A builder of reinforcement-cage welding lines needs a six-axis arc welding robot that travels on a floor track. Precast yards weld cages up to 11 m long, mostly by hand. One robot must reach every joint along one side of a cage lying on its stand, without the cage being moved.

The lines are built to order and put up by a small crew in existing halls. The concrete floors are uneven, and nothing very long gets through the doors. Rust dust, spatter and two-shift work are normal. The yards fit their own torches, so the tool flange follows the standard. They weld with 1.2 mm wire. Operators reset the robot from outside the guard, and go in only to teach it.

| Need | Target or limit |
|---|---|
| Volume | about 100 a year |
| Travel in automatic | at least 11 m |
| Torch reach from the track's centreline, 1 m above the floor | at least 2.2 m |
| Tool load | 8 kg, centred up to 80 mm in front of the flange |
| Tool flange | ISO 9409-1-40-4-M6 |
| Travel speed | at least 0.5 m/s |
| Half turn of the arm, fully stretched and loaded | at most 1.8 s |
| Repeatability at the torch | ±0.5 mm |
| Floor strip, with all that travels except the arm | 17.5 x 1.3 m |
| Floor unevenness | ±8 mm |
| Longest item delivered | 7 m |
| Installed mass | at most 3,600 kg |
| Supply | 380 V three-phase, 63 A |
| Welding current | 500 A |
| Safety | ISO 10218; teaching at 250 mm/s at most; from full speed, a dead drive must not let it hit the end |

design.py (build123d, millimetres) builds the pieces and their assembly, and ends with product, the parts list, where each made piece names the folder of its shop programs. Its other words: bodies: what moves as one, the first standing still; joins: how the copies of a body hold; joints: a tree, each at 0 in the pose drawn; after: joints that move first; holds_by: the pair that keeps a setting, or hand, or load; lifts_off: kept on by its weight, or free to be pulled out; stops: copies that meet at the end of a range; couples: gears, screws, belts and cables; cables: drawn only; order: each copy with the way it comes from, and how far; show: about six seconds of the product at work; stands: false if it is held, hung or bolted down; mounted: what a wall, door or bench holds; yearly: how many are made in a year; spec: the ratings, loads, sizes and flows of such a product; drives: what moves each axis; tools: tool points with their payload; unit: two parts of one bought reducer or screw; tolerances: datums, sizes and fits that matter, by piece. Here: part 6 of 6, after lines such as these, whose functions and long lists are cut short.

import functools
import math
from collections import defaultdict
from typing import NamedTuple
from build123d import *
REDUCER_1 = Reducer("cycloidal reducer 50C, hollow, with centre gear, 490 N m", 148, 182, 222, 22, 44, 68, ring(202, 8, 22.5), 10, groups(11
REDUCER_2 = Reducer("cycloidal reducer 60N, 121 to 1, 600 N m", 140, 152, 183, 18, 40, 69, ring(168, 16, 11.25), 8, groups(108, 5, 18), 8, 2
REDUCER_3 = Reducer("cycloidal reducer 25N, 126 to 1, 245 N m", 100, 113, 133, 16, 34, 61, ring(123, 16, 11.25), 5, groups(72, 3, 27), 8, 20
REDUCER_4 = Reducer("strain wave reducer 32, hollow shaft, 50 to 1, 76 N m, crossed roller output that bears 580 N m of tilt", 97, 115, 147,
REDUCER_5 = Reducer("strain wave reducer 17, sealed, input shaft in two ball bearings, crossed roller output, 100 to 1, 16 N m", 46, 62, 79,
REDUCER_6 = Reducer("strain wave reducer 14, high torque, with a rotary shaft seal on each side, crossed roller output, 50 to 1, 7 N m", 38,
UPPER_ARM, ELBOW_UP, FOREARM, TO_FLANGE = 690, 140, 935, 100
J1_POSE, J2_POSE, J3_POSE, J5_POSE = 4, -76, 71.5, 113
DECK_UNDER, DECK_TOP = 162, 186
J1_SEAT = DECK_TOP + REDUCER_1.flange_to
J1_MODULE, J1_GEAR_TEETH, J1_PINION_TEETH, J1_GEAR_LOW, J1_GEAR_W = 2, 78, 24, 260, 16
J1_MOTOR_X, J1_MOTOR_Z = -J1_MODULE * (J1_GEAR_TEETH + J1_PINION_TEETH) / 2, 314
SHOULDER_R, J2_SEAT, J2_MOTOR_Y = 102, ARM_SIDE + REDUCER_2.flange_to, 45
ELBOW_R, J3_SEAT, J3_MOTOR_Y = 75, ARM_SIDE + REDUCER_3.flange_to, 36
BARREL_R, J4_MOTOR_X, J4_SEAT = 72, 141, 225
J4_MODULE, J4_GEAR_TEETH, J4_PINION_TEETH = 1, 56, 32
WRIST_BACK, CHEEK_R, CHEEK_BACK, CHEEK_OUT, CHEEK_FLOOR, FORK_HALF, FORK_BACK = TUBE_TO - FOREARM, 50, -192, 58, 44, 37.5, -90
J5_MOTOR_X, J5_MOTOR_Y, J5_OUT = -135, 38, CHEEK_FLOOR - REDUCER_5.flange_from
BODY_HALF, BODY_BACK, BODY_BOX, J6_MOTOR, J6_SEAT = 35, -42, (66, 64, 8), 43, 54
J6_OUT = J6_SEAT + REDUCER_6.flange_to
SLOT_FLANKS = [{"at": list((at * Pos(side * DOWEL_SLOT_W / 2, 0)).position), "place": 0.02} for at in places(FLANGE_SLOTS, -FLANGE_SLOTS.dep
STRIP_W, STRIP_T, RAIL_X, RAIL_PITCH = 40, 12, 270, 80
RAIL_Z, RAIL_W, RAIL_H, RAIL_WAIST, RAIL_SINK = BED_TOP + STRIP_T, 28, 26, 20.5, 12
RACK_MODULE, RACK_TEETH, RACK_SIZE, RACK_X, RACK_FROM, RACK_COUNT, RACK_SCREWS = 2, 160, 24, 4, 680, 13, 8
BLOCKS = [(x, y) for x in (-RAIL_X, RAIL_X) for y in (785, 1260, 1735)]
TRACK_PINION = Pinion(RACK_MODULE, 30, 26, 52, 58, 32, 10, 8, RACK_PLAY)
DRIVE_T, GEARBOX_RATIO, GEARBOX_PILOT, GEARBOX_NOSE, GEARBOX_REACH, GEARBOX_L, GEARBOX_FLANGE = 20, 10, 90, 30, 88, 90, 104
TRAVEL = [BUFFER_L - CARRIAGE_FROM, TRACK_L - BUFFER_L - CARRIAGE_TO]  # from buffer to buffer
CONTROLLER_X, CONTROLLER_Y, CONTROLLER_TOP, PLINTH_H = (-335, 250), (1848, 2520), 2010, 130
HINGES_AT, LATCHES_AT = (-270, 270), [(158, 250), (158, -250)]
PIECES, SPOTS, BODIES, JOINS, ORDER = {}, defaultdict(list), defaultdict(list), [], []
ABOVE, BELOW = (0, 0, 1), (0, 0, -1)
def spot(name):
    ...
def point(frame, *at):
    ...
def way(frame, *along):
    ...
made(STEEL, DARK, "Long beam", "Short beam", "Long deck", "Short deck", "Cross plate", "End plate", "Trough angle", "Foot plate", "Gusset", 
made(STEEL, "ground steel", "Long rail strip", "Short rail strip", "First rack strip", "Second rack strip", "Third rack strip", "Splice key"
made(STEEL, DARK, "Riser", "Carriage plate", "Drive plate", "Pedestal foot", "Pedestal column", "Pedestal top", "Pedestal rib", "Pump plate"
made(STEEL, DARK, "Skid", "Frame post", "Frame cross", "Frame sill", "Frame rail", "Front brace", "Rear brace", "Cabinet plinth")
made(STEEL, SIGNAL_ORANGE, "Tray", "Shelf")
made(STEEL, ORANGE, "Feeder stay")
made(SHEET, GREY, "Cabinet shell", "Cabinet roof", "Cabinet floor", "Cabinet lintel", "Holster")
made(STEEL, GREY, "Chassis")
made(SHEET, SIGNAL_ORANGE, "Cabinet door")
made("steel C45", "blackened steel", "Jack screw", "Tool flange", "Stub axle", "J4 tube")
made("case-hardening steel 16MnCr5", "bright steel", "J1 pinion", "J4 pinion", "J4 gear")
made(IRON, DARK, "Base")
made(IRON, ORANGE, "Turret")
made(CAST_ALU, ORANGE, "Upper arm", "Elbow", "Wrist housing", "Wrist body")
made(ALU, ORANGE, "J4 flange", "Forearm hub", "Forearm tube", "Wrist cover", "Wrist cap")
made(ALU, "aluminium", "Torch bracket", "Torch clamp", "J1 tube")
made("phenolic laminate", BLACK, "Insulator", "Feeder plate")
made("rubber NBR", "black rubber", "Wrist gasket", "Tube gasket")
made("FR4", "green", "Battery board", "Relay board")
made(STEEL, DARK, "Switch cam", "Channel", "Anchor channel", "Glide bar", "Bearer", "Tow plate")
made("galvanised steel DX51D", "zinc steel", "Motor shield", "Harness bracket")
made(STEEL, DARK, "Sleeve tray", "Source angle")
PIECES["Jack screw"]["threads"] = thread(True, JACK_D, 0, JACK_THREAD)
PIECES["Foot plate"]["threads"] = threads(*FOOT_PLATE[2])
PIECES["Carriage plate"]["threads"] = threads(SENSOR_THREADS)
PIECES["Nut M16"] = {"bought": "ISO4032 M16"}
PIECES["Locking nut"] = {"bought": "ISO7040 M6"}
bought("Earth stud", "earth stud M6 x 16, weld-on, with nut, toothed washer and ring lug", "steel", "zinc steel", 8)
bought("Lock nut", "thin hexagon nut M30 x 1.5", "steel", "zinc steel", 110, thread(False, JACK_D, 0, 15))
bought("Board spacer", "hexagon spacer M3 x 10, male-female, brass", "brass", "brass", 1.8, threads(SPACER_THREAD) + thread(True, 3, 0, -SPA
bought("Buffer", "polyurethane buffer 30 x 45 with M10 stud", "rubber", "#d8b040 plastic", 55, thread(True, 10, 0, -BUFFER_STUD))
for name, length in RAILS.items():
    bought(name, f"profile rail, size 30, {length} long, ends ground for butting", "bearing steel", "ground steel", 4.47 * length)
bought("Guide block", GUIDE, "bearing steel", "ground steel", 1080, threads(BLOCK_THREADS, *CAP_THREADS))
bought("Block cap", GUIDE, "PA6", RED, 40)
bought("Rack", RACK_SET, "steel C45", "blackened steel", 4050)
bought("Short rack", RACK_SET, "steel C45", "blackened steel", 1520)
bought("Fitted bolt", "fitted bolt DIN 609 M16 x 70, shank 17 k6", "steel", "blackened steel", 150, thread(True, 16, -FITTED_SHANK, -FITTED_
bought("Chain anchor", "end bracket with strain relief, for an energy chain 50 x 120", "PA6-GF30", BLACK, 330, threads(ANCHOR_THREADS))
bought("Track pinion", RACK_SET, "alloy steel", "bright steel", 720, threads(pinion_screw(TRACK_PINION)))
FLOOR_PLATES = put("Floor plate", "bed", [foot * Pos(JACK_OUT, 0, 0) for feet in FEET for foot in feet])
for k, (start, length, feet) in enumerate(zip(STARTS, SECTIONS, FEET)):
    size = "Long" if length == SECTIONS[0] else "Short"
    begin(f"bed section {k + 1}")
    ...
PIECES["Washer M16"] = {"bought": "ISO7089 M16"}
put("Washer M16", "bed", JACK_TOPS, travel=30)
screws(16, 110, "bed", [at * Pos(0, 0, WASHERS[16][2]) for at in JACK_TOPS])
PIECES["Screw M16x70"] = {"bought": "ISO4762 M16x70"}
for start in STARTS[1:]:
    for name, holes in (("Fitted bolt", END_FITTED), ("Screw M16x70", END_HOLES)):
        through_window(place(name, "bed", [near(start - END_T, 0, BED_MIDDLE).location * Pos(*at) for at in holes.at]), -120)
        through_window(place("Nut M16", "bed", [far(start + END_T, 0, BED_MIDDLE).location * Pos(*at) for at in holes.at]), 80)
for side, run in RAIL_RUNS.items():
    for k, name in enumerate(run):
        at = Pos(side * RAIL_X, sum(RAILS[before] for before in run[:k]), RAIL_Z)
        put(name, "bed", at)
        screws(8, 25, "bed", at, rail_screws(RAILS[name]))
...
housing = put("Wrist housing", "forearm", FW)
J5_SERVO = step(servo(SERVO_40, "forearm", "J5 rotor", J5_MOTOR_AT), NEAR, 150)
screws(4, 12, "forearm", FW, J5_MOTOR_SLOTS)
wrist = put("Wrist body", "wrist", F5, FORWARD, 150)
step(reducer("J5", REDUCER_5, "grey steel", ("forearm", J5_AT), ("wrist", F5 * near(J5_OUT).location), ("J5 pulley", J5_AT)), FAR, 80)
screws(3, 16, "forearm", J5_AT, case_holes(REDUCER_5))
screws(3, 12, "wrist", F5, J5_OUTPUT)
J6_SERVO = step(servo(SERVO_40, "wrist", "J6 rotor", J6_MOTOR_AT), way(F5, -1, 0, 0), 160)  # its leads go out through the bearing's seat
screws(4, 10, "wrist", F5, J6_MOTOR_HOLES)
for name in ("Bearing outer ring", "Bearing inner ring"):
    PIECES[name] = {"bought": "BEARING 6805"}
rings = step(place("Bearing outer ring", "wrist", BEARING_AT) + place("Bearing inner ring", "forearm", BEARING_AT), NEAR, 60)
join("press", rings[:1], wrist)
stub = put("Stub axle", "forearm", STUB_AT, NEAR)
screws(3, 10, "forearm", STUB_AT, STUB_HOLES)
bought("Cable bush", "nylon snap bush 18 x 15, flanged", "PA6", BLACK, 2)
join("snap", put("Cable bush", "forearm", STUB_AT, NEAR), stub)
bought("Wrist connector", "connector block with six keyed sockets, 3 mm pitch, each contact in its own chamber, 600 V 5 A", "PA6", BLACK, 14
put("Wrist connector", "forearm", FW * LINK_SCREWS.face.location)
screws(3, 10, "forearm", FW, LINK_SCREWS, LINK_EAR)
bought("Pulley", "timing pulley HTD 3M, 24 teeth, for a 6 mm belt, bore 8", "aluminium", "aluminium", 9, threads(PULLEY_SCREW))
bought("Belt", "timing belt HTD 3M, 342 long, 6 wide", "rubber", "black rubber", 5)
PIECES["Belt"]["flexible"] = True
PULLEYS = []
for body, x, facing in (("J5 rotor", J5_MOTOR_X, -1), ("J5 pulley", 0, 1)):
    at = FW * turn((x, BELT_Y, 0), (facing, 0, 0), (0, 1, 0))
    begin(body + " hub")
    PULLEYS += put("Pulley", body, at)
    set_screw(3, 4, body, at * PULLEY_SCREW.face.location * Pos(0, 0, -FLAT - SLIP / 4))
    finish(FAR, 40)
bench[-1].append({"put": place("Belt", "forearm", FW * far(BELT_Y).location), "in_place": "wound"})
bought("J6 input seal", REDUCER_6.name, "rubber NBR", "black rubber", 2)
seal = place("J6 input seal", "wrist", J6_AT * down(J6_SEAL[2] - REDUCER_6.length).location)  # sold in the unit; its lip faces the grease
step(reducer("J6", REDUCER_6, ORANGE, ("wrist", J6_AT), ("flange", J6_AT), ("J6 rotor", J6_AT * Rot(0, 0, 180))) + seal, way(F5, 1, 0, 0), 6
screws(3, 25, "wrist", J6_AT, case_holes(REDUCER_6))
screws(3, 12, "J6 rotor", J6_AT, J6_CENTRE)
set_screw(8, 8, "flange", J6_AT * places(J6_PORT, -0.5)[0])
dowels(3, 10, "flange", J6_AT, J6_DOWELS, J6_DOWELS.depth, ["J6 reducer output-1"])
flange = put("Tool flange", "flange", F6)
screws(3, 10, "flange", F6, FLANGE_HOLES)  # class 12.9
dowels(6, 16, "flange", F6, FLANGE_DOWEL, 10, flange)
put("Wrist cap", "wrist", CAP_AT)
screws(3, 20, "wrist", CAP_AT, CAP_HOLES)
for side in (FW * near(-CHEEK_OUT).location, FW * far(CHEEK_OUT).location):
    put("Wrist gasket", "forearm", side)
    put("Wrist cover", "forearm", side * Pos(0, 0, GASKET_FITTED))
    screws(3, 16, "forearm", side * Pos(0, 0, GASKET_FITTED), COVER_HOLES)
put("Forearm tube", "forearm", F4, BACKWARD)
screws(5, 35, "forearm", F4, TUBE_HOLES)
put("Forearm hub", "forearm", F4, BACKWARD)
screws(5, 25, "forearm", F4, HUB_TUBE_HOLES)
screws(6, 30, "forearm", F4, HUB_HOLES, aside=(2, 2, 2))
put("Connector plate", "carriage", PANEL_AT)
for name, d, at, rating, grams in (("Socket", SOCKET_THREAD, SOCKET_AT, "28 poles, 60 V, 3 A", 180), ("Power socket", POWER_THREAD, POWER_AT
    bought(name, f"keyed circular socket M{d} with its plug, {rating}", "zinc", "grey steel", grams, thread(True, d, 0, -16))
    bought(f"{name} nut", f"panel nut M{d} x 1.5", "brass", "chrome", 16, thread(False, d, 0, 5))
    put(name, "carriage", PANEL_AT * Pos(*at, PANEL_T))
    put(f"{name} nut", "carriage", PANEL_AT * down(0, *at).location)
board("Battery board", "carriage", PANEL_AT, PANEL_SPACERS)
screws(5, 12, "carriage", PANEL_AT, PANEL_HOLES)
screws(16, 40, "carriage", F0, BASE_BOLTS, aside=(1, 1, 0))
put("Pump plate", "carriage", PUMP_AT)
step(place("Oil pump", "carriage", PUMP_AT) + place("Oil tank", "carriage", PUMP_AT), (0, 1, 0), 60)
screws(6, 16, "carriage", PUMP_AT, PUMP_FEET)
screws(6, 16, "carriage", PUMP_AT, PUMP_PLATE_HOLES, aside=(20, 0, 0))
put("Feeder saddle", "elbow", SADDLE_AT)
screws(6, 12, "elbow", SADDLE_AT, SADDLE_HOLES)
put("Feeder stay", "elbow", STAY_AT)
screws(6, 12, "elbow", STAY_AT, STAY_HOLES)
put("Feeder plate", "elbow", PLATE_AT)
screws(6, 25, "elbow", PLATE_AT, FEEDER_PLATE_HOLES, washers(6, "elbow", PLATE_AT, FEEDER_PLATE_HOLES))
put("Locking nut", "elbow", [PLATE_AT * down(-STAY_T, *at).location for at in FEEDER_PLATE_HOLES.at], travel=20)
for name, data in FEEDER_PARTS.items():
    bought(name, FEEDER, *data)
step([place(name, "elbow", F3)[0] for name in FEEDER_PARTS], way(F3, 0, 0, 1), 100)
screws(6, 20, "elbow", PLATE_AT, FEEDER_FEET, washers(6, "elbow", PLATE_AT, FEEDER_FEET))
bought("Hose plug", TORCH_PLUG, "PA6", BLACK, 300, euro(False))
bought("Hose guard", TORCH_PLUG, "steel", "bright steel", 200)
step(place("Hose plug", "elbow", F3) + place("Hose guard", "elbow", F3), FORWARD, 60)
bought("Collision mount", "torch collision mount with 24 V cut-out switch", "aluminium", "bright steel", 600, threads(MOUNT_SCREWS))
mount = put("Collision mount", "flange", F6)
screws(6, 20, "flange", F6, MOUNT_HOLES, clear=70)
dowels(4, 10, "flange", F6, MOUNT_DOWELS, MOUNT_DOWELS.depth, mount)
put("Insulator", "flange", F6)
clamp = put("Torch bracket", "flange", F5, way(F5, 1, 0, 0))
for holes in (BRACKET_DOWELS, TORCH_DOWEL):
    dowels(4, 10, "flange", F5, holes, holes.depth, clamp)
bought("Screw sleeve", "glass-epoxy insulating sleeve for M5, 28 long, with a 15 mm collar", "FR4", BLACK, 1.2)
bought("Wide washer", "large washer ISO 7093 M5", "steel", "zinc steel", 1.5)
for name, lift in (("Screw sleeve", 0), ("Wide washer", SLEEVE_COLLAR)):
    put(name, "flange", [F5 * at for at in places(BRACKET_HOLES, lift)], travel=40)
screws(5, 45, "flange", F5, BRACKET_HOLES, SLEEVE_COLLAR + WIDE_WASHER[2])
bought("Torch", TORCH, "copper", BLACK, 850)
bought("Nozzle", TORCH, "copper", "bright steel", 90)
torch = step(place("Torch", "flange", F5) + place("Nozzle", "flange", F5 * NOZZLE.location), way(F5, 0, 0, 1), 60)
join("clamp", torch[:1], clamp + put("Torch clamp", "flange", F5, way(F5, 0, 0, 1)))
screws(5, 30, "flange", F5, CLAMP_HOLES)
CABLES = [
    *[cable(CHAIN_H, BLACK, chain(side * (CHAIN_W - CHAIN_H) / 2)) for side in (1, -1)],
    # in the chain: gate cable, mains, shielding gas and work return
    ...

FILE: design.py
def hinge(name, on, moves, frame, at, axis, span=None):
    return {"name": name, "type": "hinge", "on": on, "moves": moves, "at": point(frame, *at), "axis": way(frame, *axis)} | ({"range": list(span)} if span else {})


def unit(follows, drive, ratio, name):
    return {"follows": follows, "drive": drive, "ratio": ratio, "between": [f"{name} input-1", f"{name} output-1"], "unit": True}


def drive(joint, motor, rated, peak, speed):
    return {"joint": joint, "by": motor[:2], "rated": rated, "peak": peak, "speed": speed, "brake": True}


DOOR_OPEN = 2 * math.degrees(math.atan2(HINGE_Y - CONTROLLER_Y[1] + 3, CONTROLLER_X[1] - HINGE_X))  # then it lies against the controller
Y_AXIS, Z_AXIS, ORIGIN = (0, 1, 0), (0, 0, 1), (0, 0, 0)
product = {
    "name": "Six-axis arc welding robot on a floor track",
    "yearly": 100,
    "pieces": PIECES,
    "bodies": dict(BODIES),
    "joins": JOINS,
    "joints": [
        {"name": "track", "type": "slide", "on": "bed", "moves": "carriage", "at": [RAIL_X, BLOCKS[1][1], RAIL_Z + RAIL_H / 2], "axis": [0, 1, 0], "range": TRAVEL},
        hinge("J1", "carriage", "turret", F1, (0, 0, DECK_TOP + 34), Z_AXIS, (-165 - J1_POSE, 165 - J1_POSE)),
        hinge("J2", "turret", "upper arm", F2, (0, J2_SEAT, 0), Y_AXIS, (-90 - J2_POSE, 135 - J2_POSE)),
        hinge("J3", "upper arm", "elbow", F3, (0, J3_SEAT, 0), Y_AXIS, (-180 - J3_POSE, 83 - J3_POSE)),
        hinge("J4", "elbow", "forearm", F4, (0, 0, J4_SEAT), Z_AXIS, (-180, 180)),
        hinge("J5", "forearm", "wrist", FW, ORIGIN, Y_AXIS, (-130 - J5_POSE, 130 - J5_POSE)),
        hinge("J6", "wrist", "flange", F6, (0, 0, J6_OUT - 15), Z_AXIS, (-360, 360)),
        hinge("track pinion", "carriage", "track pinion", DRIVE, ORIGIN, Z_AXIS),
        hinge("track rotor", "carriage", "track rotor", INPUT_AT, (0, 0, GEARBOX_L), Z_AXIS),
        hinge("J1 gear", "turret", "J1 gear", F1, (0, 0, J1_SEAT), Z_AXIS),
        hinge("J1 rotor", "turret", "J1 rotor", F1, (J1_MOTOR_X, 0, J1_MOTOR_Z), Z_AXIS),
        hinge("J2 rotor", "turret", "J2 rotor", F2, (0, J2_MOTOR_Y, 0), Y_AXIS),
        hinge("J3 rotor", "elbow", "J3 rotor", F3, (0, J3_MOTOR_Y, 0), Y_AXIS),
        hinge("J4 gear", "elbow", "J4 gear", F4, (0, 0, J4_SEAT), Z_AXIS),
        hinge("J4 rotor", "elbow", "J4 rotor", J4_MOTOR_AT, ORIGIN, Z_AXIS),
        hinge("J5 pulley", "forearm", "J5 pulley", FW, (0, CHEEK_FLOOR, 0), Y_AXIS),
        hinge("J5 rotor", "forearm", "J5 rotor", FW, (J5_MOTOR_X, J5_MOTOR_Y, 0), Y_AXIS),
        hinge("J6 rotor", "wrist", "J6 rotor", F6, (0, 0, J6_MOTOR), Z_AXIS),
        hinge("door", "carriage", "door", Location(), (HINGE_X, HINGE_Y, MID_Z + HINGES_AT[0]), BELOW, (0, DOOR_OPEN)) | {"after": dict.fromkeys(LATCHES, 90), "holds_by": "hand", "lifts_off": True},
        *[hinge(name, "door", name, spot(parts[0]), ORIGIN, Z_AXIS, (0, 90)) | {"holds_by": parts[:2]} for name, parts in LATCHES.items()],
    ],
    "stops": [
        *[{"joint": "track", "at": at, "between": ["Carriage plate-1", buffer]} for at, buffer in zip(TRAVEL, BUFFERS)],
        {"joint": "door", "at": 0, "between": door + shell},
        {"joint": "door", "at": DOOR_OPEN, "between": [*door, "Controller fascia-1"]},
        *[{"joint": name, "at": at, "between": parts[1:]} for name, parts in LATCHES.items() for at in (0, 90)],
    ],
    "couples": [
        {"follows": "track pinion", "drive": "track", "ratio": 360 / (math.pi * RACK_MODULE * TRACK_PINION.teeth), "between": ["Track pinion-1", "Rack-1"], "unit": True},
        unit("track rotor", "track pinion", GEARBOX_RATIO, "Gearbox"),
        unit("J1 gear", "J1", -REDUCER_1.ratio, "J1 reducer"),
        {"follows": "J1 rotor", "drive": "J1 gear", "ratio": -J1_GEAR_TEETH / J1_PINION_TEETH, "between": ["J1 pinion-1", "J1 reducer input-1"]},
        unit("J2 rotor", "J2", REDUCER_2.ratio, "J2 reducer"),
        unit("J3 rotor", "J3", -REDUCER_3.ratio, "J3 reducer"),
        unit("J4 gear", "J4", -REDUCER_4.ratio, "J4 reducer"),
        {"follows": "J4 rotor", "drive": "J4 gear", "ratio": -J4_GEAR_TEETH / J4_PINION_TEETH, "between": ["J4 pinion-1", "J4 gear-1"]},
        unit("J5 pulley", "J5", -REDUCER_5.ratio, "J5 reducer"),
        {"follows": "J5 rotor", "drive": "J5 pulley", "between": PULLEYS, "belt": "Belt-1"},
        unit("J6 rotor", "J6", -REDUCER_6.ratio, "J6 reducer"),
    ],
    # Motor torque x ratio x efficiency, or the reducer's rating where that is less.
    # With the full payload, J2 and J3 lifting together at their 0.45 s ramp tilt J4's bearing by 330 N m. No stop can ask more than J3's peak lets through, 450; the bearing is rated 580.
    "drives": [
        drive("track", TRACK_SERVO, 1900, 5000, 600),
        drive("J1", J1_SERVO, 490, 1200, 175),
        drive("J2", J2_SERVO, 600, 1500, 175),
        drive("J3", J3_SERVO, 240, 610, 185),
        drive("J4", J4_SERVO, 39, 98, 330),
        drive("J5", J5_SERVO, 16, 37, 360),
        drive("J6", J6_SERVO, 7, 23, 600),
    ],
    "tools": [{"on": "Tool flange-1", "at": point(F6, 0, 0, TO_FLANGE), "payload_kg": 8}],
    "tolerances": {"Tool flange": {"features": SLOT_FLANKS}},
    "cables": CABLES,
    "order": ORDER,
    "show": [
        {"move": {"J2": 95, "J3": -45, "J5": -45}, "seconds": 1.4},
        {"move": {"J1": -35, "J2": 120, "J3": -62, "J4": 25, "J5": -60, "J6": 45}, "seconds": 1.2},
        {"move": {"track": 2200, "J6": -45}, "seconds": 2.4, "steady": True},
        {"move": {"J1": 0, "J2": 60, "J3": -30, "J4": 0, "J5": -30, "J6": 0}, "seconds": 1.2},
        {"move": {"track": 0, "J2": 0, "J3": 0, "J5": 0}, "seconds": 1.6},
    ],
    "stands": False,
    "mounted": FLOOR_PLATES + STATION_STAND,  # each plate by two M16 anchors and the stand by four M10, which belong to the hall
    "spec": {"grams": 3070000, "volts": 380},  # estimated: arm 160 kg, carriage with its load 560 kg, track 165 kg a metre
}
